We're going for a framework tender from a group of state railways and hydropower utilities. Their overhaul shops spray worn shafts and turbine parts with carbide by hand, in booths, and they want a machine to do it. They need a floor-standing six-axis robot arm that comes with its own thermal spray head. Plan on 600 a year. The tender scores price, and also repair by the shops' own fitters, so the head's wear parts must come out with hand tools. I want the works cost under €35,000 for arm and head. Our control cabinet (six servo axes, 400 V three-phase) is separate and exists already.

The arm carries 50 kg at the tool flange, head included, with the centre of mass up to 200 mm in front of the flange and 200 mm off its axis. The wrist centre has to get 1.8 m out from the swivel axis, in every direction, with no dead sector. Between passes, with the arm drawn in, we promise 170°/s on the three main axes, 250°/s on the next two and 350°/s at the flange. A pass must repeat within 0.3 mm. The booths are full of metal dust and a little gas can leak near the tool, so the arm has to be IP54.

The flange is ISO 9409-1-80-6-M8, because the shops own other tools. Every booth has four M16 anchors in the concrete on a 706 mm square, with 950 mm of clear floor each way. Keep the whole thing under 850 kg for their cranes. For the head they have propane, oxygen and nitrogen at 3 bar, plus 3 litres a minute of cooling water at 3 bar and 20 °C, which must go back below 50 °C.

## Design

**What the stretched arm asks**

The hard case is the arm held out level with 50 kg on it. The load's centre can lie √(375² + 200²) = 425 mm from the wrist centre, since the flange stands 175 mm ahead of it. I choose a lower arm of 870 mm and a forearm of 1,025 mm, set 210 mm above the elbow axis. With the shoulder 145 mm ahead of the swivel axis, the wrist centre reaches 145 + 870 + √(1,025² + 210²) = 2,061 mm. The margin over 1.8 m lets the gun work at an angle near the limit.

At the shoulder the load makes 50 × 9.81 × 2.34 = 1,150 N m. I estimate the links at 94, 87, 29 and 15 kg, at 0.4, 0.9, 1.45 and 1.95 m, which adds 1,840. A 28.4 N m motor through 161 to 1 at 80 % gives 3,660 N m against these 3,000. The elbow needs about 1,070 N m, and an 11.5 N m motor through the same ratio gives 1,480. The swivel lifts nothing. It turns about 600 kg m² when stretched, and its reducer's 4,900 N m peak accelerates that at 8 rad/s².

Plain planetary gearheads would be cheaper, but 3 arc minutes of play is 1.8 mm at the wrist centre. I use cycloidal reducers on the main axes. Their own bearings carry the links, so each link needs support on one side only and I avoid a fork with a second bearing. Twelve M12 screws of class 12.9 at 100 mm radius hold the lower arm. The 9,100 N m peak asks 7.6 kN of friction from each, and about 9.6 kN is there at a friction of 0.15.

**Keeping the motors away from dust and gas**

Three motors in the wrist would give the simplest drive. Their 24 kg would add 24 × 9.81 × 1.046 = 246 N m at the elbow, more than half of what it has spare, and put live plugs beside the gun. So the wrist motors sit at the elbow, and none of the arm's own wiring goes further. The 210 mm offset lets the roll drive pass over the barrel that houses the elbow motor.

Roll and bend are driven by toothed belts with 44 teeth on both pulleys, and the flange through a bellows coupling in line with its motor. A tube of 25 to 30 mm drives the bend, and a 10 mm shaft inside it drives the flange. Held only at its ends, that shaft would whirl near 870 rpm, yet it must run at 4,670. Two small bearings inside the tube cut the longest span to 419 mm, which lifts the whirl to about 6,700 rpm.

In the wrist, mitre gears turn both drives across the arm, and a belt in the cheek takes the flange drive past the bend axis. Hypoid sets would be made to order. The price aim decides for stock mitre gears.

The load asks about 220 N m of roll and bend, and 98 N m of the flange. The reducers are rated for 313, 265 and 118. Bend and flange have strain wave units of 80 to 1. The roll unit also bears the whole forearm, about 920 N m of tilt at rest, so it is a cycloidal one on two angular contact bearings, good for 1,850.

**Turning right round without winding up**

The harness goes up through the middle of the swivel, so the swivel motor stands aside and drives a hollow reducer through a 3 to 1 spur pair. Half a turn each way over 330 mm of free harness is 545° a metre. The screened cables are at most 3 mm thick and bear 660. At shoulder and elbow the harness lies in a flat coil round the axis.

A fixed stop would cost range: a 30 mm pin, two 28 mm buffers and a 25 mm lug take 32° at the pin's 199 mm radius. I let the pin swing a lever against the buffers instead, which leaves the full 360°.

**A gun on three bar of gas**

A continuous burner must be fed above its own chamber pressure, and 3 bar leaves little for that. I fill a chamber and a 20 mm bore with about 0.4 litres of propane and oxygen, shut the valves and fire. The shot makes its own pressure. Two shots a second release about 11 kW. If a third goes into the walls, 2.5 litres of water a minute warm by 21 K.

Water runs between the walls and plug-in stainless liners sealed by O-rings. Two M8 screws free the barrel; with one dog screw out, its liner draws forward. With the hood and the valve block lifted, and the four pipes and the spark lead off, six M6 screws free the injector plate and the chamber's liner. A nitrogen jet flushes the valve case, which is vented and has a clear, latched hood. The hoses run outside the arm through a split acetal clamp on the elbow.

**Castings for 600 arms**

At this volume sand casting suits the large hollow links; die-casting tools of that size wouldn't pay back. It asks for 1 to 1.5° of draft on many walls, 3 mm of stock on most machined faces, and cores that keep the walls even. Turret and lower arm are ductile iron for stiffness, and the base is cast iron. The castings from the elbow housing outward are A356, because their weight counts at every axis behind them. The forearm's 104 mm tube with an 8 mm wall sees about 11 MPa at rest.

Most covers and panels are laser-cut sheet, and the flanges and most shaft parts are turned. The price aim also gives swivel and shoulder one motor type and one size of reducer case, and all three wrist axes one motor type.

The anchors stand wider than a sensible cast foot, so a 25.4 mm steel plate, 820 mm square, joins them to four M20 bolts. The shoulder's peak torque over one corner pulls about 9,100 / 0.998 = 9.1 kN on one anchor.

**Building and mending it**

Base, swivel reducer and turret are joined on the bench and bolted to the plate. Then come the swivel motor, shoulder drive, lower arm, elbow, roll drive, forearm and wrist. The wrist is built with its bend axis upright: the cheek's bearing centres the tilting body, and only then are the cap's screws tightened. The harness is drawn through the open castings before the covers close. The head is leak-tested on the bench and goes on with six screws from below.

The two belts at the elbow are tensioned by sliding their motors 2 mm each way, and checked under a lid. The wrist's belt has an eccentric idler. The encoder battery has its own hatch.

**Against the tender**

- Payload of 50 kg: met on every axis by rated torque, with the estimated link masses. The head takes about 36 kg of it, still to be weighed. Its centre lies about 250 mm in front of the flange: that misses the 200 mm, though at the wrist it makes only 36 × 9.81 × 0.43 = 152 N m, against the full load's 208. Will the buyer accept 250 mm?
- Reach: met, 2,061 mm. All round: met by the arm, 360°; with the head's hoses on, to be tested.
- Speeds: the motors need 3,330 to 4,670 rpm and run to 5,000, but with a weakened field. At 170°/s the shoulder has only about 1,200 N m, so this can hold only for a drawn-in arm and is to be tested. Full load stretched out means about 56°/s. The elbow misses 170°/s even drawn in, with 490 N m against a level forearm's 1,070, and roll and bend miss 250°/s, with 156 N m against 220. At 350°/s the flange has 111 N m against 98, and at 170°/s the swivel has about 1,200 N m to accelerate with; both speeds are to be tested. The elbow needs 1,070 × 2.97 / 0.8 = 4.0 kW, roll and bend 1.2 kW each. With over a tenth spare for the estimated masses, that means a 4.5 kW elbow motor, wound for 3,000 rpm to suit the present barrel, and three like wrist motors of 1.4 kW; their fit and heat, mass, shoulder, leads and amplifiers must then be rechecked.
- Repeating within 0.3 mm: to be tested. The swivel's spur backlash alone is about 0.12 mm at the wrist centre.
- IP54: to be tested, for the arm only. The vented head doesn't claim it.
- Flange: met. Its rim is turned to the standard's 100 mm, since tools that fit over the rim wouldn't go on one of 130 mm, which would cover more of the reducer.
- Anchors and floor space: the plate's holes lie on the 706 mm square and its 820 mm fit the 950 mm, so both are met in size. Do the buyer's anchors bear the 9.1 kN pull in their concrete?
- Mass: about 715 kg estimated, to be weighed.
- Gas at 3 bar and water back at about 41 °C: to be tested, as is the safety of the gas case.
- Carbide coating: not shown yet. Its bond and density must be tested on sample shafts and turbine parts.
- Wear parts by hand tools: met for both liners, and for the powder injector, which unscrews from the freed plate with an 11 mm spanner.
- Cost: not costed. Shared motors and reducer cases, stock gears and sand castings serve it.

Two trade-offs stay. The hoses can't follow the wrist's full range, so the controller narrows it while the head is on. A torn gas hose could burn someone, so I have a safety-rated limit lock out the full range until the head is off. The end buffers are meant to stop the loaded, stretched arm from about 40°/s. At the swivel that is ½ × 600 × 0.70² = 147 J on one buffer of 26 × 36 × 28 mm, plus the motor's share; whether the buffer takes it must be worked out before release. Above 40°/s the controller and brakes must slow the arm first. At 170°/s it carries 18 times the energy, so a safety-rated monitor keeps each axis slow enough for its brakes to reach 40°/s before the buffer. Both belong in the existing control cabinet, and whether it has such safety functions is still to be checked.

The model that follows doesn't have the stronger elbow and wrist motors yet. They, the checks of the cabinet and the buffers, a test of the braking, the tests, weighing and costing still open above, and the buyer's answers hold up its release.

design.py (build123d, millimetres) builds the pieces and their assembly, and ends with product, the parts list, where each made piece names the folder of its shop programs. Its other words: bodies: what moves as one, the first standing still; joins: how the copies of a body hold; joints: a tree, each at 0 in the pose drawn; stops: copies that meet at the end of a range; couples: gears, screws, belts and cables; followers: pushed along until they touch; cables: drawn only; order: each copy with the way it comes from, and how far; show: about six seconds of the product at work; stands: false if it is held, hung or bolted down; mounted: what a wall, door or bench holds; pushed: stays until it is moved on; yearly: how many are made in a year; spec: the ratings, loads, sizes and flows of such a product; drives: what moves each axis; tools: tool points with their payload; harnesses: wires and cables with their ends, holds and runs, cut to length. Part 1 of 6:

FILE: design.py
"""Six-axis arm of the 50 kg class on a floor plate, carrying a thermal spray head.

Each link is drawn in its own frame: x forward, y to the robot's left, z up, the origin on its axis.
"""

import functools
import math
from collections import defaultdict, namedtuple

from build123d import *


# ---------------------------------------------------------------- axes
SWIVEL, LEAN, RAISE, ROLL, BEND = 9, 52, 28.5, -4, 18
SHOULDER = (145, 570)  # x and z of the shoulder axis, from the middle of the foot
LOWER_ARM, OFFSET, FOREARM, WRIST = 870, 210, 1025, 175
STOCK, DRAFT, LEAD = 3, 1.5, 0.5  # machining stock, draft of castings, lead-in chamfer
EDGE_BREAK = 0.3  # open edges of large plates and housings are chamfered so much, and smaller pieces tumbled; drawn square
NIP, SLIDE, LARGE_PLAY = 0.01, 0.01, 0.14  # interference of a bearing's seat; play of a floating ring; play of the reducers' pilots, which are too large for the boring head
THIN, SHEET, THICK, SLAB = 1.52, 3.04, 4.76, 9.53  # sheet gauges

# ---------------------------------------------------------------- standard parts
PITCH = {3: 0.5, 4: 0.7, 5: 0.8, 6: 1, 8: 1.25, 10: 1.5, 12: 1.75, 16: 2, 20: 2.5}
FINE = {10: 1, 16: 1.5, 20: 1.5}  # ports to ISO 9974, the spark plug's to ISO 28741
CLEARANCE = {3: 3.4, 4: 4.5, 5: 5.5, 6: 6.6, 8: 9, 10: 11, 12: 13.5, 16: 18, 20: 22}
HEAD = {3: (5.5, 2.5), 4: (7, 3), 5: (8.5, 4), 6: (10, 5), 8: (13, 6), 10: (16, 8), 12: (18, 10), 20: (30, 17)}  # ISO 4762: head, key
# By shaft: width, height, depth of the seat, length. DIN 6885-1, and the low form DIN 6885-3 on the hollow shafts of 25 and 50.
KEYS = {10: (3, 3, 1.8, 12), 19: (6, 6, 3.5, 40), 25: (8, 5, 3.1, 14), 35: (10, 8, 5, 28), 50: (14, 6, 4, 22)}
PIN_PLAY = 0.02  # a dowel is pressed into one piece, and has this play in the other
DOWEL_SLOT = (1, 0.04)  # so much longer and wider than a dowel that only clocks its piece
CLINCH = {3: (4.2, 6.3, 1.5), 5: (6.4, 8.7, 2)}  # self-clinching nuts: shank, body, height
BEARINGS = {"6000": (10, 26, 8), "6700": (10, 15, 4), "6800": (10, 19, 5), "6005": (25, 47, 12), "6805": (25, 37, 7), "6906": (30, 47, 9),
            "6810": (50, 65, 7), "6010": (50, 80, 16), "6816": (80, 100, 10)}

# A set of screws: the way their heads look, where the heads bear, their places, thread, length, and the thickness that they clamp.
# The arm's screws are of class 12.9; all screws and set screws go in with thread locker, except those on serrated washers or in acrylic.
Bolts = namedtuple("Bolts", "way at points m length grip")


def polar(r, angle, centre=(0, 0)):
    return centre[0] + r * math.cos(math.radians(angle)), centre[1] + r * math.sin(math.radians(angle))


def circle_of(d, count, start=0, centre=(0, 0)):
    return [polar(d / 2, start + 360 * k / count, centre) for k in range(count)]


def grid(us, vs):
    return [(u, v) for u in us for v in vs]


def around(centres, offsets):
    return [(u + a, v + b) for u, v in centres for a, b in offsets]


# ---------------------------------------------------------------- bought drive units
# The motors give their rated torque up to 1500 rpm, and run on to 5000 with a weakened field: an axis has its top speed only under a light load.
Motor = namedtuple("Motor", "side flange stack length pilot pcd m shaft reach socket kw torque amps kg")
LARGE_MOTOR = Motor(180, 18, 185, 290, 114.3, 200, 12, 35, 79, 125, 4.4, 28.4, 16.5, 24)
ELBOW_MOTOR = Motor(130, 12, 160, 260, 110, 145, 8, 19, 58, 135, 1.8, 11.5, 8.4, 11)
WRIST_MOTOR = Motor(130, 12, 135, 235, 110, 145, 8, 19, 58, 110, 0.85, 5.4, 3.5, 8)
CENTRE_SCREWS, PLUG_THREAD = {35: (8, 80), 19: (6, 35)}, 30  # by shaft: the screw that draws a sun gear onto it
ENCODER_SOCKET = 36  # from the rear end

# Two-stage cycloidal reducers: the case's flange seats on z = 0, the carrier's face lies at z = out.
Cycloid = namedtuple("Cycloid", "od pcd m flange body pilot depth out carrier out_r crank_r sun_r neck bore ratio torque grams")  # grams: case, carrier, sun gear, a main bearing, a crank, a disc
SWIVEL_GEAR = Cycloid(325, 300, 12, 44, 278, 260, 14, 92, 254, 100, 81, 40.5, 80, 64, 41, 1960, (16700, 15400, 2700, 1570, 1050, 2670))
SHOULDER_GEAR = Cycloid(325, 300, 12, 44, 278, 260, 14, 92, 254, 100, 62.5, 12.5, 52, 35, 161, 3720, (16700, 15700, 1150, 1570, 1400, 2970))
ELBOW_GEAR = Cycloid(238, 219, 10, 20, 200, 160, 6, 64, 182, 70, 45, 9, 32, 19, 161, 1600, (5330, 5600, 300, 570, 450, 1180))
CYCLOID_PINS = 40

# The wrist's coaxial units, placed likewise. Bend and flange have strain wave units with a crossed roller bearing.
Wave = namedtuple("Wave", "kind ratio od flange pcd count m body depth out face out_pcd out_m bore shaft hub hub_pcd hub_m tail torque peak grams")  # grams: housing, output, input
ROLL_GEAR = Wave("cycloidal reducer, hollow unit with main bearings for 1850 N m of tilt", 80, 195, 16, 180, 18, 6, 160, 44, 32, 134, 100, 8, 52, 62, 72, 62, 5, 52, 313, 706, (3900, 4050, 650))
BEND_GEAR = Wave("strain wave reducer, frame 40, high-torque hollow unit with crossed roller bearing, 4000 rpm at most", 80, 175, 14, 158, 12, 6, 140, 40, 30, 118, 88, 8, 46, 55, 64, 55, 4, 48, 265, 568, (5300, 1620, 480))
FLANGE_GEAR = Wave("strain wave reducer, frame 32, shaft unit with crossed roller bearing", 80, 138, 10, 125, 12, 5, 113, 22, 23, 94, 66, 6, 0, 14, 0, 0, 0, 28, 118, 304, (2250, 900, 50))
ROLL_BEARING, ROLL_BEARINGS_AT = (150, 120, 16), (-39, 13)
PILOT = 4  # each link is centred so deep on its reducer's output, and clocked by a dowel
DOWELS = {6: 16, 10: 20, 12: 24}  # their lengths, half of which stands out

# ---------------------------------------------------------------- floor plate and base
PLATE, PLATE_T = 820, 25.4
ANCHORS = grid((-353, 353), (-353, 353))
SPARE_SCREWS = Bolts("+Z", 0, [(383, -205), (243, 150), (150, 243)], 10, 25, 0)  # they close threads for the user's fixtures
FOOT, FOOT_T, FOOT_STOCK, BASE_R, BASE_H, NECK_R, NECK_TOP = 226, 30, 5, 198, 138, 179, 232
FOOT_BOLTS = Bolts("+Z", FOOT_T - 2, grid((-188, 188), (-188, 188)), 20, 50, FOOT_T - 2)
FOOT_JACKS = grid((-92, 92), (-203, 203))  # threads for levelling screws
SWIVEL_SEAT = 236
DECK_TOP = SWIVEL_SEAT - SWIVEL_GEAR.out
DECK_UNDER = DECK_TOP - 24
PANEL_X, PANEL_Z, PANEL_W, PANEL_H = -362, 100, 270, 164
PANEL_SCREWS = Bolts("-X", PANEL_X - THICK, grid((-124, 0, 124), (PANEL_Z - 72, PANEL_Z + 72)), 6, 16, THICK)
MAIN_SOCKETS, BASE_SOCKET, BOARD_AT = [(-86, PANEL_Z), (-29, PANEL_Z)], (55, PANEL_Z + 38), (55, PANEL_Z - 24)
HATCH_HOLES = grid((-53, 53), (-22, 22))
EARTH_WALL, EARTH_WASHER = -219, 0.7
EARTH_SCREW = Bolts("-X", EARTH_WALL - EARTH_WASHER - 1, [(-70, 130)], 6, 10, EARTH_WASHER + 1)  # over a ring lug and a washer that bites through the paint
PANEL_EARTH = EARTH_SCREW._replace(way="+X", at=PANEL_X + EARTH_SCREW.grip, points=[(10, 146)])
HATCH_WASHER = 0.5  # serrated washers earth the hatch to the panel's bare threads
HATCH_SCREWS = Bolts("-Z", -THICK - HATCH_WASHER, around([BOARD_AT], HATCH_HOLES), 4, 10, THICK + HATCH_WASHER)
SOCKET_HOLES, BOARD, BOARD_HOLES, BOARD_LIFT = grid((-16, 16), (-65, 65)), (88, 60, 1.6), grid((-39, 39), (-25, 25)), 8
TUBE_D, TUBE_BORE, TUBE_FLANGE = 60, 52, 6  # cable tube through the swivel
TUBE_SCREWS = Bolts("-Z", DECK_UNDER - TUBE_FLANGE, circle_of(76, 4, 45), 6, 16, TUBE_FLANGE)
BUFFERS = {"Buffer": (26, 36, 28), "Elbow buffer": (24, 26, 13)}  # width, height, thickness with the steel back
BUFFER_PIN, BUFFER_PINS = (5, 6), grid([0], (-8, 8))
# Swivel stop: a pin under the turret swings a lever against a buffer, under two degrees past each end of the range.
# The lever reaches up to the pin's root.
STOP_PIN, STOP_PIN_X, STOP_PIN_Z = (30, 55), 199, 208
LEVER_AT, LEVER_Z, LEVER_T, LEVER_L, LEVER_SWING, LEVER_PIVOT = (-325, 0), 195, 38.1, 136, 14, (25, 20, 20)  # pivot: diameter, height, thread
LEVER_HALF, LEVER_NOSE, LEVER_BUFFER, LUG_Y, LUG_T, LUG_H = 28, 10, (-255, LEVER_Z + 19), 65, 40, 37


def carrier_points(gear, centre=(0, 0)):
    """The carrier's twelve threads: four between each two cranks."""
    return [polar(gear.out_r, gap + a, centre) for gap in (60, 180, 300) for a in (-22.5, -7.5, 7.5, 22.5)]


def case_points(gear, centre=(0, 0)):
    return circle_of(gear.pcd, 16, 11.25, centre)


def dowel_point(gear, centre=(0, 0)):
    return polar(0.78 * gear.out_r, 180, centre) if isinstance(gear, Cycloid) else polar(gear.out_pcd / 2, 15, centre)


def recess(gear):
    """The pilot in a hollow unit's output."""
    return gear.out_pcd - 18


def motor_bolts(motor, way, face, centre, turn=0):
    return Bolts(way, face + int(way[0] + "1") * motor.flange, circle_of(motor.pcd, 4, 45 + turn, centre), motor.m, {8: 25, 12: 35}[motor.m], motor.flange)


SWIVEL_CARRIER_BOLTS = Bolts("-Z", DECK_UNDER, carrier_points(SWIVEL_GEAR), 12, 40, DECK_TOP - DECK_UNDER)
SWIVEL_CASE_BOLTS = Bolts("-Z", SWIVEL_SEAT - SWIVEL_GEAR.flange, case_points(SWIVEL_GEAR), 12, 60, SWIVEL_GEAR.flange)

# ---------------------------------------------------------------- turret
TURRET_R, PLATFORM, DRUM_R, DRUM_TOP, RING_R = 222, 266, 146, 352, 181
MODULE, WHEEL_TEETH, PINION_TEETH, WHEEL_Z, WHEEL_W, WHEEL_BEARING = 2.5, 84, 28, 295, 24, 326  # swivel's spur stage
WHEEL_BORE, BACKLASH = 68, 0.12
DRUM_BOSSES, PLATFORM_THREADS = (-38, 12, 62), [polar(195, a) for a in (-37, 37)] + [polar(208, 64)]  # the threads are for the user's brackets
SWIVEL_MOTOR_TURN, SWIVEL_MOTOR_Z = 145, 372
SWIVEL_MOTOR_AT = polar(MODULE * (WHEEL_TEETH + PINION_TEETH) / 2, SWIVEL_MOTOR_TURN)
WHEEL_SCREWS = Bolts("+Z", WHEEL_Z + 16, circle_of(104, 6), 6, 25, 16)
SHOULDER_SEAT, SHOULDER_MOTOR_Y, RING_Y = -18, 40, -110
COLUMN_EDGE, COLUMN_BLEND = 12, 9  # radii of the column's edges, and of its foot on the drum
RIB_BLEND = 20  # radius between the front rib and the shoulder's ring
SWIVEL_MOTOR_BOLTS = motor_bolts(LARGE_MOTOR, "+Z", SWIVEL_MOTOR_Z, SWIVEL_MOTOR_AT, SWIVEL_MOTOR_TURN)
SHOULDER_MOTOR_BOLTS = motor_bolts(LARGE_MOTOR, "+Y", SHOULDER_MOTOR_Y, SHOULDER)
SHOULDER_CASE_BOLTS = Bolts("-Y", SHOULDER_SEAT - SHOULDER_GEAR.flange, case_points(SHOULDER_GEAR, SHOULDER), 12, 60, SHOULDER_GEAR.flange)
EYES = [(292, 155, 662), (-200, -78, 616)]
TOP_PLUG = (168, -24, 786)
GUIDE_Y, GUIDE_DEPTH, GUIDE_TURN = -214, 78, 243  # shoulder cable guide: its open face, and the way from the axis to its foot
GUIDE_SCREWS = Bolts("-Y", GUIDE_Y - 12, [(-62, 284), (-48, 312), (62, 284), (76, 312)], 8, 25, 12)

# ---------------------------------------------------------------- lower arm
# z along the arm; rear and front; outer and inner side
ARM_ROWS = [(20, -156, 160, -192, -116), (85, -138, 152, -196, -116), (140, -108, 136, -202, -116), (172, -90, 127, -268, -116), (215, -76, 120, -301, -116), (280, -68, 118, -307, -118),
            (360, -66, 120, -309, -140), (440, -64, 120, -306, -150), (680, -70, 118, -288, -150), (765, -84, 110, -247, -149), (870, -98, 98, -243, -148)]
ARM_FIELDS, FIELD_X, FIELD_Y = ((410, 570), (610, 720)), (-36, 88), -145  # raised fields on the inner side
ARM_WALL, ARM_PARTING, COVER_HOLE = 9, -172, 90
ARM_NECK, NECK_CORE = (100, 200), (6, 2)  # where the arm narrows above its hub, the core stands so much further in at rear and front
HUB_R, HUB_IN, HUB_FLOOR, HUB_OUT, HUB_MOUTH = 170, SHOULDER_SEAT - SHOULDER_GEAR.out, -134, -205, 228
TOP_R, TOP_IN, TOP_FLOOR, TOP_OUT, TOP_MOUTH = 108, -140, -160, -250, 171
SHOULDER_CARRIER_BOLTS = Bolts("-Y", HUB_FLOOR, carrier_points(SHOULDER_GEAR), 12, 40, HUB_IN - HUB_FLOOR)
ELBOW_CARRIER_BOLTS = Bolts("-Y", TOP_FLOOR, carrier_points(ELBOW_GEAR, (0, LOWER_ARM)), 10, 35, TOP_IN - TOP_FLOOR)
BOND_SCREW = EARTH_SCREW._replace(way="-Y", at=HUB_FLOOR - EARTH_SCREW.grip, points=[(-15, 65)])  # earths the arm, which carries no motor
HUB_COVER_SCREWS = Bolts("-Y", HUB_OUT - SHEET, circle_of(HUB_MOUTH + 20, 6), 5, 12, SHEET)
TOP_COVER_SCREWS = Bolts("-Y", TOP_OUT - SHEET, circle_of(TOP_MOUTH + 20, 6, 0, (0, LOWER_ARM)), 5, 12, SHEET)
# Stops of shoulder and elbow: a dog on the arm's hub runs round the reducer. One degree past each end of the range
# it meets a buffer on a steel quadrant, which four of the reducer's screws hold.
Stop = namedtuple("Stop", "gear span inner outer t buffer quadrant dog")  # the last two: the ways to the quadrant's first end, and to the dog's middle
SHOULDER_RANGE, ELBOW_RANGE, STOP_T, HUB_FACE = (-90, 135), (-80, 161), 25.4, HUB_IN - 5  # a quadrant's thickness under its screws; the hub's face over the shoulder's
SHOULDER_STOP, ELBOW_STOP = Stop(SHOULDER_GEAR, SHOULDER_RANGE, 140.5, 167, 50.8, "Buffer", 202.5, 90), Stop(ELBOW_GEAR, ELBOW_RANGE, 101.5, 125.5, 38.1, "Elbow buffer", 157.5, 63)

# Harness spouts: from shoulder guide and elbow duct a tube reaches into each hub. The harness is tied to its tongue, and coils from there to a clip on the arm.
SPOUT_D, SPOUT_BORE, SPOUT_TUBE, SPOUT_L = 56, 42, 84, 124  # lengths are from its foot
SPOUT_INLET, SPOUT_EYE, TONGUE_X, SPOUT_TIE = (22, 20), (6, 107), 21.5, 117  # the holes of harness and tie: diameter and place
GUIDE_SEAT, DUCT_SEAT, SEAT_WALL, SPOUT_PCD = -284, -296, 7, (SPOUT_D + SPOUT_BORE) / 2
GUIDE_SPOUT_SCREWS = Bolts("-Y", GUIDE_SEAT - SEAT_WALL, circle_of(SPOUT_PCD, 3, GUIDE_TURN + 180, SHOULDER), 4, 16, SEAT_WALL)
DUCT_SPOUT_SCREWS = GUIDE_SPOUT_SCREWS._replace(at=DUCT_SEAT - SEAT_WALL, points=circle_of(SPOUT_PCD, 3, 270))

# ---------------------------------------------------------------- elbow
ELBOW_SEAT = TOP_IN + ELBOW_GEAR.out
ELBOW_FACE, ELBOW_MOTOR_Y, ELBOW_BORE = ELBOW_SEAT + 8, ELBOW_SEAT + 24, 176
BARREL_R, BARREL_END = 100, 306
BARREL_MOUTH = 166  # the elbow motor comes out here
ROOT_FRONT, ROOT_REAR, ROOT_HALF, ROOT_TOP = 128, -95, 98, 320
ON_ROLL = (0, OFFSET)
BELT_PITCH, BIG_PULLEY, SMALL_PULLEY = 5, 44, 24  # HTD 5M
ROLL_MOTOR_AT, BEND_MOTOR_AT = (202.5, OFFSET), (140, OFFSET)
BELT_TRAVEL = 2  # a belt's motor slides so far each way in its slots
CASE_FLOOR, CASE_REAR, CASE_HALF = ROOT_REAR - 14, -178, 76  # belt case
SLEEVE_BEARING_X = ROOT_REAR + 1  # the roll sleeve's bearing floats in the belt case, and centres it
BEND_MOTOR_X, FLANGE_MOTOR_X = CASE_REAR - 16, -255
ELBOW_CASE_BOLTS = Bolts("-Y", ELBOW_SEAT - ELBOW_GEAR.flange, case_points(ELBOW_GEAR), 10, 45, ELBOW_GEAR.flange + ELBOW_FACE - ELBOW_SEAT)
ELBOW_MOTOR_BOLTS = motor_bolts(ELBOW_MOTOR, "+Y", ELBOW_MOTOR_Y, (0, 0))
NUT_BAR = (122, 16, 7.94)  # takes two of a belt motor's screws and slides with them
ROLL_MOTOR_BOLTS = motor_bolts(WRIST_MOTOR, "+X", ROOT_REAR, ROLL_MOTOR_AT)._replace(length=35, grip=12 + WRIST_MOTOR.flange)
BEND_MOTOR_BOLTS = motor_bolts(WRIST_MOTOR, "-X", BEND_MOTOR_X, BEND_MOTOR_AT)._replace(length=30, grip=9 + WRIST_MOTOR.flange)
FLANGE_MOTOR_BOLTS = motor_bolts(WRIST_MOTOR, "-X", FLANGE_MOTOR_X, ON_ROLL)
ROLL_CASE_BOLTS = Bolts("+X", ROOT_FRONT + ROLL_GEAR.flange, circle_of(ROLL_GEAR.pcd, ROLL_GEAR.count, 0, ON_ROLL), 6, 30, ROLL_GEAR.flange)
BELT_CASE_BOLTS = Bolts("-X", CASE_FLOOR + 2, grid((-62, 62), (OFFSET - 42, OFFSET + 42)), 10, 25, 12)
MOTOR_COVER_SCREWS = Bolts("-X", BEND_MOTOR_X + 9, grid((-86, 78, 202, 290), (OFFSET - 69, OFFSET + 69)), 6, 16, 7)
MOTOR_COVER_DOWELS = [(-88, OFFSET), (294, OFFSET)]
BELT_WINDOWS, BELT_WINDOW_D = grid([-140], (66, 124)), 44  # over the middle of both belts, for a finger and the tension meter
BELT_LID_SCREWS = Bolts("+Z", OFFSET + CASE_HALF + SHEET, grid((-167, -113), (34, 156)), 4, 10, SHEET)
SIDE_PLATE = [(112, 262), (45, 292), (-188, 268), (-193, 48), (-137, 17), (-137, -52), (-45, -103), (30, -103), (95, -55), (122, 35), (84, 110)]
SIDE_SCREWS = Bolts("+Y", BARREL_END + SLAB, [polar(BARREL_R - 8, a) for a in (270, 172, 36)], 6, 20, SLAB)
SIDE_CASE_SCREWS = SIDE_SCREWS._replace(points=[(-118, 245), (-118, 165)])
SIDE_HOLES = [(-120, 108), (-126, 29), (36, 236), (-34, 170), (56, 113)]  # for the user's brackets
SOCKET_AT, AIR_PORT_AT, AIR_PORT = (120, 24), (74, 24), 14  # user socket on the elbow's front, and a plugged hole for an air line
SOCKET_PLATE_SCREWS = Bolts("+X", ROOT_FRONT + THIN, grid((42, 168), (-4, 52)), 4, 8, THIN)
WINDOW_X, WINDOW_Y, WINDOW_HALF, WINDOW_RIM = -102, (50, 210), 32, 14  # over the elbow motor's plugs
WINDOW_SCREWS = Bolts("-X", WINDOW_X - THIN, grid((WINDOW_Y[0], sum(WINDOW_Y) / 2, WINDOW_Y[1]), [s * (WINDOW_HALF + WINDOW_RIM / 2) for s in (-1, 1)]), 4, 8, THIN)
WINDOW_PLUGS = {28: (ELBOW_MOTOR_Y + ELBOW_MOTOR.socket, 40), 15: (ELBOW_MOTOR_Y + ELBOW_MOTOR.length - ENCODER_SOCKET, 25)}  # by diameter: place and hole
HARNESS_EXIT, HARNESS_EXIT_D = (-11, 116), 32
DUCT_FOOT, DUCT_HALF, DUCT_X, DUCT_Z, DUCT_TURN = -260, 46, 10, 270, 7.5  # the duct leans forward about the elbow's axis
DUCT_RIBS = [(-361, 180), (-366, 205)]  # a hose strap lies between them
DUCT_SCREWS = Bolts("-Y", -ROOT_HALF - 12, grid((DUCT_X - 60, DUCT_X + 60), (DUCT_Z - 22, DUCT_Z + 22)), 8, 25, 12)
DUCT_THREADS = DUCT_SCREWS._replace(points=[tuple(Vector(p).rotate(Axis.Z, -DUCT_TURN))[:2] for p in DUCT_SCREWS.points])
POST_T = 7.94
POST_AT, POST_H, POST_W, CLAMP_W, CLAMP_H, CLAMP_T, CLAMP_BORE = (45, 60), 150, 72, 144, 66, 44, 62  # hose post and clamp
POST_SCREWS = Bolts("+Z", ROOT_TOP + POST_T, [(POST_AT[0] - 10, POST_AT[1] + s * 18) for s in (-1, 1)], 8, 20, POST_T)
POST_LEG, POST_LAP, POST_X = 55, (32, 64), POST_AT[0] + 28  # the post laps behind its foot between these heights
POST_LAP_SCREWS = Bolts("+X", POST_X + POST_T, grid((POST_AT[1] - 23, POST_AT[1] + 23), [ROOT_TOP + sum(POST_LAP) / 2]), 8, 25, 2 * POST_T)

# ---------------------------------------------------------------- forearm and wrist
ROLL_FACE = ROOT_FRONT + ROLL_GEAR.out
TUBE_START, ROOT_END, TUBE_END, ROOT_D, ROOT_PILOT, FOREARM_D = ROLL_FACE + 20, 262, 850, 162, 82, 104
FOREARM_PADS, FOREARM_PAD_Z = (728, TUBE_END - 14), -61  # for the user's brackets
ROLL_FLANGE_BOLTS = Bolts("+X", ROLL_FACE + 10, circle_of(ROLL_GEAR.out_pcd, 12), 8, 20, 10)
FOREARM_BOLTS = Bolts("+X", ROOT_END, [polar(67, q + a) for q in (45, 135, 225, 315) for a in (-14, 14)], 10, 100, ROOT_END - TUBE_START)
NECK_X, NECK_D, NECK_FLANGE, HEAD_R, HEAD_LEFT, HEAD_RIGHT = TUBE_END - FOREARM, 76, 116, 56, 52, -44
NECK_BOLTS = Bolts("+X", NECK_X + 16, circle_of(96, 8, 22.5), 8, 30, 16)
CARTRIDGE_D, CARTRIDGE_RIM, CARTRIDGE_NOSE = 56, 70, -51
BEND_SEAT = HEAD_LEFT + BEND_GEAR.out
BEND_OUT_BOLTS = Bolts("-Y", HEAD_LEFT - 20, [polar(BEND_GEAR.out_pcd / 2, a) for a in range(-120, 121, 30)], BEND_GEAR.out_m, 30, 20)
CAP_BOLTS = Bolts("+Y", BEND_SEAT + 8, circle_of(BEND_GEAR.pcd, BEND_GEAR.count), 6, 35, 8 + BEND_GEAR.flange)
YOKE_R, YOKE_LUG, NOSE_R, CAP_TOP = 97, 105, 74, 146
FLANGE_SEAT = 138
FLANGE_CASE_BOLTS = Bolts("+X", FLANGE_SEAT + FLANGE_GEAR.flange, circle_of(FLANGE_GEAR.pcd, FLANGE_GEAR.count), 5, 20, FLANGE_GEAR.flange)
TOOL_FLANGE_BOLTS = Bolts("+X", WRIST - 7, circle_of(FLANGE_GEAR.out_pcd, 12, 15), 6, 16, WRIST - 7 - FLANGE_SEAT - FLANGE_GEAR.out)
CHEEK_IN, CHEEK_OUT, CROSS_X, SPIGOT_D = -46, -84, 80, 36
CHEEK = [(-44, -44, 43), (110, -44, 14), (110, 44, 14), (-44, 44, 43)]
CHEEK_BOLTS = Bolts("-Y", CHEEK_OUT + 8, grid((82, 99), (-34, 34)), 6, 40, CHEEK_IN - CHEEK_OUT - 8)
CHEEK_COVER_SCREWS = Bolts("-Y", CHEEK_OUT - SHEET, [(-35, 0), *grid((8, 62), (-35, 35))], 4, 12, SHEET)
IDLER_AT, IDLER_THROW, IDLER_SEAT, IDLER_FOOT, IDLER_FLATS = (CROSS_X / 2, 19.7), 1.5, -55.5, 4.5, 3  # two bearings on an eccentric press on the back of the wrist belt
IDLER_H = IDLER_FOOT + 2 * BEARINGS["6000"][2] + IDLER_FLATS
IDLER_SCREW = Bolts("-Y", IDLER_SEAT - IDLER_H, [(IDLER_AT[0] + IDLER_THROW, IDLER_AT[1])], 4, 30, IDLER_H)
Mitre = namedtuple("Mitre", "module teeth face back hub bore")  # back: from the apex to the hub's end
SMALL_MITRE, LARGE_MITRE = Mitre(1.5, 20, 6.5, 30, 20, 10), Mitre(2, 24, 8, -CARTRIDGE_NOSE, 40, 25)
CROSS_BEARINGS = (-SMALL_MITRE.back, CHEEK_IN)  # y of the inner faces of a cross shaft's bearings
ROLL_PULLEY_X, BEND_PULLEY_X, SLEEVE_END, BEND_TUBE_END, SHAFT_END = -112, -146, -141, -175, -195
# The bend's drive shaft is three tubes, shrunk on two sleeves and then straightened
# Each sleeve seats a ball bearing that steadies the flange shaft, and the rear one runs in a bearing at the forearm's root.
SPLICES, SPLICE_COLLAR, SPLICE_SEAT, SPLICE_SPIGOT, SHRINK = (-430, -849), (29, 3), 13, (20, 25), 0.04  # the sleeves' shoulders, from the wrist's centre
STEADIES = [x - 4 for x in SPLICES]
SPACER_D, SEALS = 14, {"Cross seal": (14, 22, 4), "Cartridge seal": (30, 42, 7)}
SEAL_SET_BACK, WAVE_WASHER = 15, (25.5, 20, 1)  # the cartridge's seal from its nose; a cross shaft's spring as fitted
COUPLING_L, COUPLING_SCREWS = 56, (11, 46)

# ---------------------------------------------------------------- spray head: x along the barrel, z out of the tool flange
ADAPTER_D, ADAPTER_WAIST, ADAPTER_H, CARRIER_T = 124, 60, 102, 12.7
BOX_FLOOR, BOX_RIM, BOX_FRONT, BOX_REAR, BOX_HALF = ADAPTER_H + CARRIER_T, 400, 134, -336, 131
HOOD_LOW, HOOD_TOP, HOOD_PLAY = 371, 456, 0.5
SHELF_Z, SHELF_SCREW_Z, SHELF_SCREWS_X = 222, 242, (109, -31, -171, -311)
LATCHES_X = (42, -244)
GUN_Z, CHAMBER_X, CHAMBER_D, CONE_X, NECK_END, MUZZLE, BARREL_D, BARREL_BORE = 278, 304, 120, 355, 490, 939, 30, 20
CHAMBER_BORE, CHAMBER_SEAL, SEAL_T, BARREL_SPIGOT = 76, 88, 1.5, 5  # the face seals of chamber and barrel are 2 thick, pressed to 1.5
# Cooling: water enters the gap round the chamber's liner, runs to the muzzle along one flat of the barrel's liner, and back along the other.
# Both liners wear, and are only plugged in, on O-rings. With the barrel and one dog screw off, the barrel's liner draws out forward.
JACKET_BORE, LINER_D, LINER_START, LINER_FLAT, WATER_GAP = 27, 26.94, 82, 1.75, 2.5  # places are from the chamber's rear face
LINER_END, LINER_FLANGE, THROAT = MUZZLE - CHAMBER_X, SEAL_T + 4, LINER_START + 17
LINER_SEAT, LINER_NOSE, LINER_CONE, LINER_GROWTH = 25, (24.94, 9), 2, 1  # the bores that take the liner's noses; it stops on the muzzle's cone, and grows rearward
LINER_LAND, LINER_WAIST, CORD_D, CORD_GROOVE = 176, 26.7, 2.5, (3, 1.9)  # beyond its land it has play in the barrel, and two cords part the water's ways
LINER_RING, JACKET_RING = (22.6, 1.5), (72, 2.5)  # O-rings, each squeezed by a fifth: bore and cord
LINER_GROOVES = [(x, x + 2, LINER_RING[0]) for x in (LINER_START + 4, LINER_END - 7.5)]  # from, to and floor
JACKET_GROOVE, WATER_TURN = (11, 14.4, JACKET_RING[0]), (LINER_END - 25, LINER_END - 13, LINER_D - 2 * LINER_FLAT)
CORD_ENDS, LINER_DOG_X, MUZZLE_L = (LINER_LAND - 10, WATER_TURN[0] - 4), 150, 14
WATER_PORTS = [(26, CHAMBER_D / 2, CHAMBER_BORE / 2), (118, 21, JACKET_BORE / 2)]  # in and out: place, outer and inner radius
COLLARS = {"Large collar": (628, 60, 18), "Small collar": (711, 50, 16)}  # place, diameter, width
SADDLE_X, SADDLE_L, SADDLE_Z, SADDLE_HALF, LEG_W = 328, 50, 200, 62, 40
LATCH_STEP = HOOD_PLAY + THICK  # a catch stands this much above its latch
LEG_Y = SADDLE_HALF - LATCH_STEP - LEG_W / 2
TOOL_BOLTS, TOOL_PIN = Bolts("+Z", 12, circle_of(80, 6, 30), 8, 25, 12), (40, 0)  # ISO 9409-1-80-6-M8
CARRIER_BOLTS, CARRIER_PILOT = Bolts("-Z", ADAPTER_H - 14, circle_of(104, 6), 8, 25, 14), 25  # they come from below, so that the head comes off whole
CASE_VENTS, CARRIER_HOLE = grid((-290, -150), (-60, 60)), (286, 56)
BOX_SCREWS = Bolts("+Z", BOX_FLOOR + THIN, grid((-300, -101, 98), (-112, 112)), 5, 12, THIN)
LEG_BOLTS = Bolts("-Z", ADAPTER_H, grid([SADDLE_X], (-LEG_Y, LEG_Y)), 10, 110, SADDLE_Z - ADAPTER_H)
CHAMBER_BOLTS = Bolts("-Z", SADDLE_Z, [(SADDLE_X - 10, 0), (SADDLE_X + 12, 0)], 8, 30, GUN_Z - CHAMBER_D / 2 - SADDLE_Z)
INJECTOR_SCREWS = Bolts("-X", CHAMBER_X - 14, circle_of(102, 6), 6, 25, 14)
BARREL_BOLTS = Bolts("+X", NECK_END + 10, circle_of(56, 2, 140), 8, 20, 10)
PORTS = {"gas": (26, -6), "spark": (-16, 21), "sensor": (9, 20), "powder": (0, 0)}  # y and z from the barrel's axis
INJECTOR_FACE, INJECTOR, SPARK_REACH = 4, (13, 45, 5), 50  # the plate's inner face; the powder injector's diameter, length and bore
BOX_MID, BOX_L, BOX_H = (BOX_FRONT + BOX_REAR) / 2, BOX_FRONT - BOX_REAR, BOX_RIM - BOX_FLOOR
FRONT_GLANDS, REAR_GLAND, POWDER_VALVE = [(PORTS["gas"][0], GUN_Z + PORTS["gas"][1]), (-6, 296)], (50, 305), (-88, 352)
BLOCK_REAR, BLOCK_FRONT, BLOCK_Y, BLOCK_Z, BLOCK_H, VALVES_Y = -270, -210, (-56, 112), 422, 48, (84, 32, -20)
PILLAR_TOP_SCREWS = Bolts("+Z", BLOCK_Z + BLOCK_H / 2 - 8, grid([BLOCK_REAR + 14], (BLOCK_Y[0] + 12, BLOCK_Y[1] - 12)), 6, 50, BLOCK_H - 8)
PILLAR, PILLAR_X, PILLAR_FEET = (80, 15), -286, (-28, 28)
PILLAR_FOOT_SCREWS = Bolts("-Z", SHELF_Z, [(PILLAR_X + x, y) for x in PILLAR_FEET for _, y in PILLAR_TOP_SCREWS.points], 6, 12, SHEET)
IGNITER_X = -150
IGNITER_SCREWS = Bolts("+Z", SHELF_Z + SHEET + 3, grid((IGNITER_X - 60, IGNITER_X + 60), (-70, 70)), 5, 10, 3)
PIPE_D, PIPE_WALL, PIPE_BEND = 8, 1, 20
Riser = namedtuple("Riser", "run angle rise lean")  # a pipe that leaves the chamber rearward, bends up and leans to the right
SENSOR_PIPE, POWDER_PIPE = Riser(26, 103, 84, 3), Riser(42, 84, 58, 10)
FEED_RUN, FEED_JOG = 220, 45  # the feed pipe passes the ignition unit, then steps across to its bulkhead

# ================================================================ modelling helpers
AXES = {"X": (Vector(1, 0, 0), Plane.YZ), "Y": (Vector(0, 1, 0), Plane.XZ), "Z": (Vector(0, 0, 1), Plane.XY)}
CUT = Mode.SUBTRACT
Feature = namedtuple("Feature", "kind way at depth size points more")
FEATURES = []  # the machined features of the pieces built so far, in their order


def sense(way):
    return -1 if way[0] == "-" else 1


def point(way, at, u=0, v=0):
    """The point at a height along an axis; u and v lie on the two other axes, in the order x, y, z."""
    along, plane = AXES[way[-1]]
    return along * at + plane.x_dir * u + plane.y_dir * v


def spot(way, at, u=0, v=0):
    """The place there whose z looks that way."""
    along, plane = AXES[way[-1]]
    return Plane(point(way, at, u, v), plane.x_dir, along * sense(way)).location


def outline(corners, r=0):
    """A polygon with rounded corners; a third number is that corner's own radius."""
    if sum(a[0] * b[1] - a[1] * b[0] for a, b in zip(corners, [*corners[1:], corners[0]])) < 0:
        corners = corners[::-1]
    with BuildSketch() as sketch:
        Polygon(*[c[:2] for c in corners], align=None)
        for c in corners:
            if radius := c[2] if len(c) > 2 else r:
                fillet(sketch.vertices().sort_by_distance((*c[:2], 0))[0], radius)
    return sketch.sketch


def oblong(u0, u1, v0, v1, r=0):
    return outline([(u0, v0), (u1, v0), (u1, v1), (u0, v1)], r)


def discs(d, points=((0, 0),)):
    with BuildSketch() as sketch:
        with Locations(*points):
            Circle(d / 2)
    return sketch.sketch


def hexagon(across):
    return outline(circle_of(across / math.cos(math.pi / 6), 6))


def sector(inner, outer, start, angle):
    """A part of a ring."""
    with BuildSketch() as sketch:
        with BuildLine():
            arcs = [CenterArc((0, 0), r, start, angle) for r in (inner, outer)]
            for k in (0, 1):
                Line(arcs[0] @ k, arcs[1] @ k)
        make_face()
    return sketch.sketch


def both_sides(half):
    """Corners, and their mirror images across the first axis."""
    return [*half, *[(c[0], -c[1], *c[2:]) for c in half[::-1]]]


def prism(axis, sketch, start, end, mode=Mode.ADD, draft=0, edge=0):
    """Extrudes a sketch along an axis; edge rounds the far end."""
    along, plane = AXES[axis[-1]]
    way = along * math.copysign(1, end - start)
    with BuildPart() as block:
        extrude(Pos(along * start) * (plane * sketch), abs(end - start), dir=way, taper=draft)
        if edge:
            fillet(block.faces().sort_by(Axis((0, 0, 0), way))[-1].edges(), edge)
    add(block.part, mode=mode)


def rod(axis, d, start, end, centre=(0, 0), mode=Mode.ADD):
    prism(axis, discs(d, [centre]), start, end, mode)


def spun(axis, profile, centre=(0, 0), mode=Mode.ADD, lead=0):
    """Revolves a profile of (diameter, height) or (diameter, height, radius); lead chamfers its square outer corners."""
    corners = [(c[0] / 2, *c[1:]) for c in profile]
    flat = [Vector(*c[:2]) for c in corners]
    winding = sum(a.cross(b).Z for a, b in zip(flat, flat[1:] + flat[:1]))
    broken = []
    for k, c in enumerate(corners):
        back, on = flat[k - 1] - flat[k], flat[(k + 1) % len(flat)] - flat[k]
        if lead and len(c) == 2 and c[0] and abs(back.dot(on)) < 1e-6 and on.cross(back).Z * winding > 0 and min(back.length, on.length) > 2.5 * lead:
            broken += [tuple(flat[k] + way.normalized() * lead)[:2] for way in (back, on)]
        else:
            broken.append(c)
    place = spot(axis, 0, *centre)
    revolve(place * (Plane.XZ * outline(broken)), Axis(place.position, AXES[axis][0]), mode=mode)


def sleeve(axis, d, hole, start, end, lead=0, mode=Mode.ADD):
    spun(axis, [(hole, start), (d, start), (d, end), (hole, end)], mode=mode, lead=lead)


def faced(way, at, u0, u1, v0, v1, stock=2 * STOCK):
    """A flat face, open all round."""
    FEATURES.append(Feature("face", way, at + sense(way) * stock, stock, 0, [(u0, v0), (u1, v1)], {}))
    prism(way, oblong(u0, u1, v0, v1), at, at + sense(way) * stock, CUT)


def bored(way, d, mouth, floor, centre=(0, 0), cored=0, fit=False):
    """A bore or a round face, from the hole that is there already. A fit is finished to size and has a lead-in."""
    FEATURES.append(Feature("bore", way, mouth, abs(mouth - floor), d, [centre], {"cored": cored, "fit": fit}))
    lead = LEAD * fit
    spun(way[-1], [(0, floor), (d, floor), *([(d, mouth - sense(way) * lead)] if fit else []), (d + 2 * lead, mouth), (0, mouth)], centre, CUT)


def drilled(way, at, points, d, depth, kind="drill", **more):
    """Holes: "drill" through unless blind, "flat" with a flat floor, "ream" to H7."""
    FEATURES.append(Feature(kind, way, at, depth, d, points, more))
    prism(way, discs(d, points), at, at - sense(way) * depth, CUT)


def reamed(way, at, points, d, depth):
    """Blind holes for pins that go in so deep; reamer and drill run on a little."""
    FEATURES.append(Feature("ream", way, at, depth, d, points, {}))
    for size, past in ((d, 1), (round(d - 0.2, 1), 1.5)):
        prism(way, discs(size, points), at, at - sense(way) * (depth + past), CUT)


def core_drill(m, pitch):
    return round(m - pitch + 0.01, 1)


def threaded(way, at, points, m, depth, through=False, fine=False):
    """Tapped holes; a blind one is drilled two pitches deeper."""
    pitch = (FINE if fine else PITCH)[m]
    FEATURES.append(Feature("tap", way, at, depth, m, points, {"through": through, "pitch": pitch}))
    prism(way, discs(m, points), at, at - sense(way) * depth, CUT)
    if not through:
        prism(way, discs(core_drill(m, pitch), points), at, at - sense(way) * (depth + 2 * pitch), CUT)


def clear_for(bolts, sunk=0):
    """Clearance holes, with counterbores or spot faces of that depth."""
    if sunk:
        drilled(bolts.way, bolts.at + sense(bolts.way) * sunk, bolts.points, math.ceil(HEAD[bolts.m][0] * 1.1 - 0.01), sunk, "flat")
    drilled(bolts.way, bolts.at, bolts.points, CLEARANCE[bolts.m], bolts.grip)


def tap_for(bolts, through=0):
    threaded(bolts.way, bolts.at - sense(bolts.way) * bolts.grip, bolts.points, bolts.m, through or math.ceil(bolts.length - bolts.grip + 1.5 * PITCH[bolts.m]), bool(through))


def slotted(way, at, depth, width, a, b, tilt=0, fit=False):
    """A slot with round ends, cut while the piece is tilted about x. A fit has its flanks finished."""
    FEATURES.append(Feature("slot", way, at, depth, width, [a, b], {"tilt": tilt, "fit": fit}))
    with BuildPart(mode=Mode.PRIVATE) as cutter:
        with BuildSketch(mode=Mode.PRIVATE) as slot:
            SlotCenterPoint((Vector(a) + Vector(b)) / 2, b, width)
        prism(way, slot.sketch, at + sense(way), at - sense(way) * depth)
    add(Rot(-tilt, 0, 0) * cutter.part, mode=CUT)


def dowel_slot(way, at, d, depth, dowel, pilot=(0, 0)):
    """It points at the pilot or the other dowel, so that their distance is free to scatter."""
    length, width = (d + play for play in DOWEL_SLOT)
    half = (Vector(dowel) - Vector(pilot)).normalized() * (length - width) / 2
    slotted(way, at, depth, width, *[tuple(Vector(dowel) + half * s)[:2] for s in (-1, 1)], fit=True)


def spigot(way, d, top, floor, out, centre=(0, 0), lead=LEAD):
    """Mills the face down round a spigot, out to that diameter, and gives the spigot its lead-in."""
    FEATURES.append(Feature("boss", way, top, abs(top - floor), d, [centre], {"out": out, "lead": lead}))
    above, nose = top + sense(way) * STOCK, [(d - 2 * lead, top), (d, top - sense(way) * lead)] if lead else []
    spun(way[-1], [(d, floor), (out, floor), (out, above), (d - 2 * lead, above), *nose], centre, CUT)


def undercut(way, at, neck, centre=(0, 0), length=0):
    """The back of a flange, round a neck or on both sides of a stem of that length."""
    FEATURES.append(Feature("undercut", way, at, 5, neck, [centre], {"length": length} if length else {}))
    sides = [oblong(s * neck / 2, s * (neck / 2 + 40), -length / 2, length / 2) for s in (-1, 1)] if length else [discs(neck + 80) - discs(neck)]
    for side in sides:
        prism(way, Pos(*centre) * side, at, at - 5 * sense(way), CUT)


def keyseat(d, x):
    """The seat of a parallel key, on top of a shaft that lies along x."""
    width, _, depth, length = KEYS[d]
    slotted("+Z", d / 2, depth, width, (x - (length - width) / 2, 0), (x + (length - width) / 2, 0))


def keyway_top(d):
    return d / 2 + KEYS[d][1] - KEYS[d][2] + 0.2


def keyed_bore(d, start, end):
    """A bore along z with its keyway toward +x."""
    rod("Z", d, start, end, mode=CUT)
    prism("Z", oblong(0, keyway_top(d), -KEYS[d][0] / 2, KEYS[d][0] / 2), start, end, CUT)


def eased(rows, step):
    """Rows at even steps, on curves that pass through the given ones and never overshoot them."""
    rates = [[(v - u) / (b[0] - a[0]) for u, v in zip(a, b)] for a, b in zip(rows, rows[1:])]
    slopes = [rates[0], *([2 * p * q / (p + q) if p * q > 0 else 0 for p, q in zip(a, b)] for a, b in zip(rates, rates[1:])), rates[-1]]
    count, out = round((rows[-1][0] - rows[0][0]) / step), []
    for i in range(count + 1):
        s = rows[0][0] + (rows[-1][0] - rows[0][0]) * i / count
        k = max(j for j in range(len(rows) - 1) if rows[j][0] <= s)
        h = rows[k + 1][0] - rows[k][0]
        t = (s - rows[k][0]) / h
        out.append([(1 + 2 * t) * (1 - t) ** 2 * a + t * (1 - t) ** 2 * h * p + t * t * (3 - 2 * t) * b + t * t * (t - 1) * h * q for a, b, p, q in zip(rows[k], rows[k + 1], slopes[k], slopes[k + 1])])
    return out


# ================================================================ harness clips
# bundle diameter; the way the seat looks, its height and the screw's place; the turn about the screw; the spacer under it
Clip = namedtuple("Clip", "d way at place turn lift", defaults=[0])
COIL_LIFT, HUB_CLIP_TURN = 20, 160  # the spacer keeps the coils off the heads of the hubs' bolts
CLIPS = {"base": Clip(21, "-Z", DECK_UNDER, (-150, -23), -90), "drum": Clip(21, "+Z", DRUM_TOP, (-23, -112), 0), "platform": Clip(15, "+Z", PLATFORM, (-250, -70), 35),
         "side": Clip(11, "+Y", 216, (-160, 330), -90), "guide": Clip(15, "+Z", 326, (-12, -192), 0), "hub": Clip(15, "-Y", HUB_FLOOR, polar(70, HUB_CLIP_TURN), HUB_CLIP_TURN, COIL_LIFT),
         "top": Clip(15, "-Y", TOP_FLOOR, (56, LOWER_ARM), 0, COIL_LIFT), "case": Clip(15, "-Z", OFFSET - CASE_HALF, (-145, 10), 90)}


def clip_screw(name):
    clip = CLIPS[name]
    return Bolts(clip.way, clip.at + sense(clip.way) * (clip.lift + 2), [clip.place], 6, clip.lift + 10, clip.lift + 2)


# ================================================================ grease ports
# The way a port looks, its face, its places and its depth. Each gear room has an inlet and an outlet, with the gearing between them.
# A gun's nipple takes a plug's place for filling. The machined faces round each gear room are put together with liquid gasket.
SWIVEL_DRAIN, SHOULDER_FEED, ELBOW_FEED, ELBOW_DRAIN_Y = (-40, -106, 130), (-20, -125, -92), (-12, -150, LOWER_ARM + 66), -59.5  # where the ways turn toward the planet gears; the way out behind the reducer
GREASE_PORTS = {"swivel in": ("+Z", DRUM_TOP, [(55, 85)], 27), "swivel out": ("-Y", -BASE_R, [SWIVEL_DRAIN[::2]], BASE_R - 3 + SWIVEL_DRAIN[1]),
                "shoulder in": ("-Z", 1 - HUB_R, [SHOULDER_FEED[:2]], HUB_R - 1 + SHOULDER_FEED[2]), "shoulder out": ("+Y", SHOULDER_MOTOR_Y, circle_of(210, 2, 90, SHOULDER), 39),
                "elbow in": ("+Z", LOWER_ARM + TOP_R - 1, [ELBOW_FEED[:2]], LOWER_ARM + TOP_R - 1 - ELBOW_FEED[2]), "elbow out": ("-X", -ELBOW_GEAR.od / 2, [(ELBOW_DRAIN_Y, 0)], 32),
                "bend out": ("+Z", NECK_D / 2 + 1.5, [(-45, 0)], 12), "flange in": ("+Z", 57, [(102, 0)], 39), "flange out": ("-Z", -57, [(102, 0)], 39),
                "coupling": ("+Z", OFFSET + 66.5, [(BEND_TUBE_END - COUPLING_SCREWS[1], 4)], 16)}  # this one is dry, and lets the key in


def grease_port(name, blind=False):
    way, at, points, depth = GREASE_PORTS[name]
    if depth < 18:
        return threaded(way, at, points, 10, depth, True, fine=True)
    threaded(way, at, points, 10, 13, fine=True)
    drilled(way, at, points, core_drill(10, FINE[10]), depth, blind=blind)


# ================================================================ zero holes
# At an axis's zero a pin of 6 passes through one link into the next (swivel, shoulder, bend), or a gauge's two pins of 4 drop into both links.
SWIVEL_ZERO, SHOULDER_ZERO, BEND_ZERO = polar(174, 16), (190, 57), polar(50, -45)  # the shoulder's: radius and angle


def gauge_hole(way, at, place):
    drilled(way, at, [place], 4, 5, blind=True)


# ================================================================ base
def carrier_seat(way, gear, face, centre=(0, 0)):
    """A rim that centres a reducer's carrier, and the slot of its dowel."""
    bored(way, gear.body + 4, face + PILOT + 2, face + PILOT, centre, gear.carrier - 70)
    bored(way, gear.carrier - 4, face + PILOT, face, centre)
    bored(way, gear.carrier + LARGE_PLAY, face + PILOT, face, centre, gear.carrier - 4, True)
    dowel_slot(way, face, gear.m, DOWELS[gear.m] / 2 + 1, dowel_point(gear, centre), centre)


def make_floor_plate():
    with BuildPart() as plate:
        prism("Z", oblong(-PLATE / 2, PLATE / 2, -PLATE / 2, PLATE / 2, 30), -PLATE_T, 0)
        prism("Z", discs(20, ANCHORS), -PLATE_T, 0, CUT)
        tap_for(FOOT_BOLTS, PLATE_T)
        tap_for(SPARE_SCREWS, PLATE_T)
    return plate.part

def base_outside():
    with BuildPart() as base:
        for s in (1, -1):  # feet, and the blocks between their bolts
            prism("Z", outline(both_sides([(s * 20, 170, 0), (s * 90, FOOT, 25), (s * FOOT, FOOT, 36)])), -FOOT_STOCK, FOOT_T, draft=DRAFT)
            prism("Z", outline(both_sides([(s * 60, 150, 8), (s * 116, 190, 10), (s * 140, 130, 36), (s * (FOOT - 2), 126, 12)])), -FOOT_STOCK, BASE_H + 4, draft=1, edge=4)
        spun("Z", [(0, -FOOT_STOCK), (2 * BASE_R + 6, -FOOT_STOCK), (2 * BASE_R, BASE_H, 10), (2 * NECK_R + 4, BASE_H, 5), (2 * NECK_R, NECK_TOP, 3), (0, NECK_TOP)])
        prism("Z", oblong(PANEL_X - FOOT_STOCK, -205, -146, 146, 14), -FOOT_STOCK, 192, draft=1, edge=6)  # connector housing
        prism("Z", oblong(SWIVEL_DRAIN[0] - 15, SWIVEL_DRAIN[0] + 15, -BASE_R - 2, -172, 5), -FOOT_STOCK, BASE_H + 4, draft=1)  # boss of the grease outlet
        prism("Z", oblong(PANEL_X + 8, -238, -LUG_Y - LUG_T - 2, LUG_Y + LUG_T + 2, 8), 186, LEVER_Z + 2, draft=2)  # seat and lugs of the stop lever
        for s in (1, -1):
            prism("Z", oblong(LEVER_BUFFER[0] - 26, LEVER_BUFFER[0] + 26, s * (LUG_Y - STOCK), s * (LUG_Y + LUG_T), 5), 190, LEVER_Z + LUG_H, draft=1.5)
        spun("Z", [(0, DECK_TOP + STOCK), (240, DECK_TOP + STOCK), (244, DECK_TOP + PILOT + 2), (272, DECK_TOP + PILOT + 2), (278, DECK_TOP - 4), (332, DECK_TOP - 4, 6), (338, NECK_TOP + 1), (0, NECK_TOP + 1)], mode=CUT)
        prism("Z", discs(20, [SWIVEL_ZERO]), DECK_TOP - 8, NECK_TOP, draft=1)
    return base.part


def base_room():
    with BuildPart() as room:
        spun("Z", [(0, -40), (368, -40), (372, -FOOT_STOCK), (368, DECK_UNDER - STOCK, 8), (0, DECK_UNDER - STOCK)])
        prism("Z", oblong(100, FOOT - 16, -112, 112, 12), 14, BASE_H - 24)
        prism("X", oblong(-100, 100, 16, DECK_UNDER - 6, 12), -120, -300)
        prism("X", oblong(-132, 132, 14, 180, 12), -219, PANEL_X + 20)
        prism("X", oblong(-112, 112, PANEL_Z - 60, PANEL_Z + 60, 12), -300, PANEL_X - 30)
        prism("Z", discs(52, [LEVER_AT]), 182, 164, CUT)  # boss of the lever's pivot
    return room.part


def make_base():
    with BuildPart() as base:
        add(base_outside())
        add(base_room(), mode=CUT)
        faced("-Z", 0, PANEL_X - 6, FOOT + 1, -FOOT - 1, FOOT + 1, FOOT_STOCK)
        bored("-Z", 344, DECK_UNDER - STOCK, DECK_UNDER)
        bored("-Z", TUBE_D, DECK_UNDER, DECK_TOP + 1, fit=True)
        tap_for(TUBE_SCREWS)
        tap_for(clip_screw("base"))
        drilled("-Z", 0, FOOT_BOLTS.points, CLEARANCE[20], FOOT_BOLTS.grip + 1)
        carrier_seat("+Z", SWIVEL_GEAR, DECK_TOP)
        drilled("+Z", DECK_TOP, [SWIVEL_DRAIN[:2]], 12, DECK_TOP - SWIVEL_DRAIN[2] + 4, "flat")
        grease_port("swivel out", True)
        reamed("+Z", NECK_TOP, [SWIVEL_ZERO], 6, 10)
        FEATURES.append(Feature("face", "+Z", LEVER_Z + LUG_H, LUG_H, 0, [(PANEL_X + 6, -LUG_Y), (-236, LUG_Y)], {}))
        prism("Z", oblong(PANEL_X, -215, -LUG_Y, LUG_Y), LEVER_Z, LEVER_Z + LUG_H, CUT)
        threaded("+Z", LEVER_Z, [LEVER_AT], LEVER_PIVOT[2], 31, True)
        for s in "+-":
            drilled(s + "Y", sense(s) * (LUG_Y + LUG_T), around([LEVER_BUFFER], BUFFER_PINS), 5.2, LUG_T - 12, blind=True)
            drilled(s + "Y", sense(s) * (LUG_Y + 12), around([LEVER_BUFFER], BUFFER_PINS), BUFFER_PIN[0], 15, "ream")
        threaded("+Z", FOOT_T, FOOT_JACKS, 12, FOOT_T, True)
        drilled("+Z", DECK_TOP, SWIVEL_CARRIER_BOLTS.points, CLEARANCE[12], SWIVEL_CARRIER_BOLTS.grip + STOCK)
        drilled("+Z", FOOT_T, FOOT_BOLTS.points, 36, 2, "flat")
        faced("-X", PANEL_X, -147, 147, 0, 193)
        tap_for(PANEL_SCREWS)
        tap_for(EARTH_SCREW)
    return base.part


def make_stop_lever():
    """Swung over, its slanted flank lies flat on the buffer."""
    flank = lambda y: ((LUG_Y - BUFFERS["Buffer"][2] - y * math.cos(math.radians(LEVER_SWING))) / math.sin(math.radians(LEVER_SWING)), y, 30)
    shape = outline(both_sides([(-LEVER_HALF - 2, LEVER_HALF, 20), flank(LEVER_HALF), flank(LEVER_NOSE), (LEVER_L, LEVER_NOSE, 4)]))
    with BuildPart() as lever:
        prism("Z", shape, 0, LEVER_T)
        bored("+Z", 38, LEVER_T, LEVER_PIVOT[1] - 0.5)  # the pivot's head lies in it, under the turret's sweep
        bored("+Z", LEVER_PIVOT[0] + 0.2, LEVER_PIVOT[1] - 0.5, -0.5, fit=True)
    return lever.part
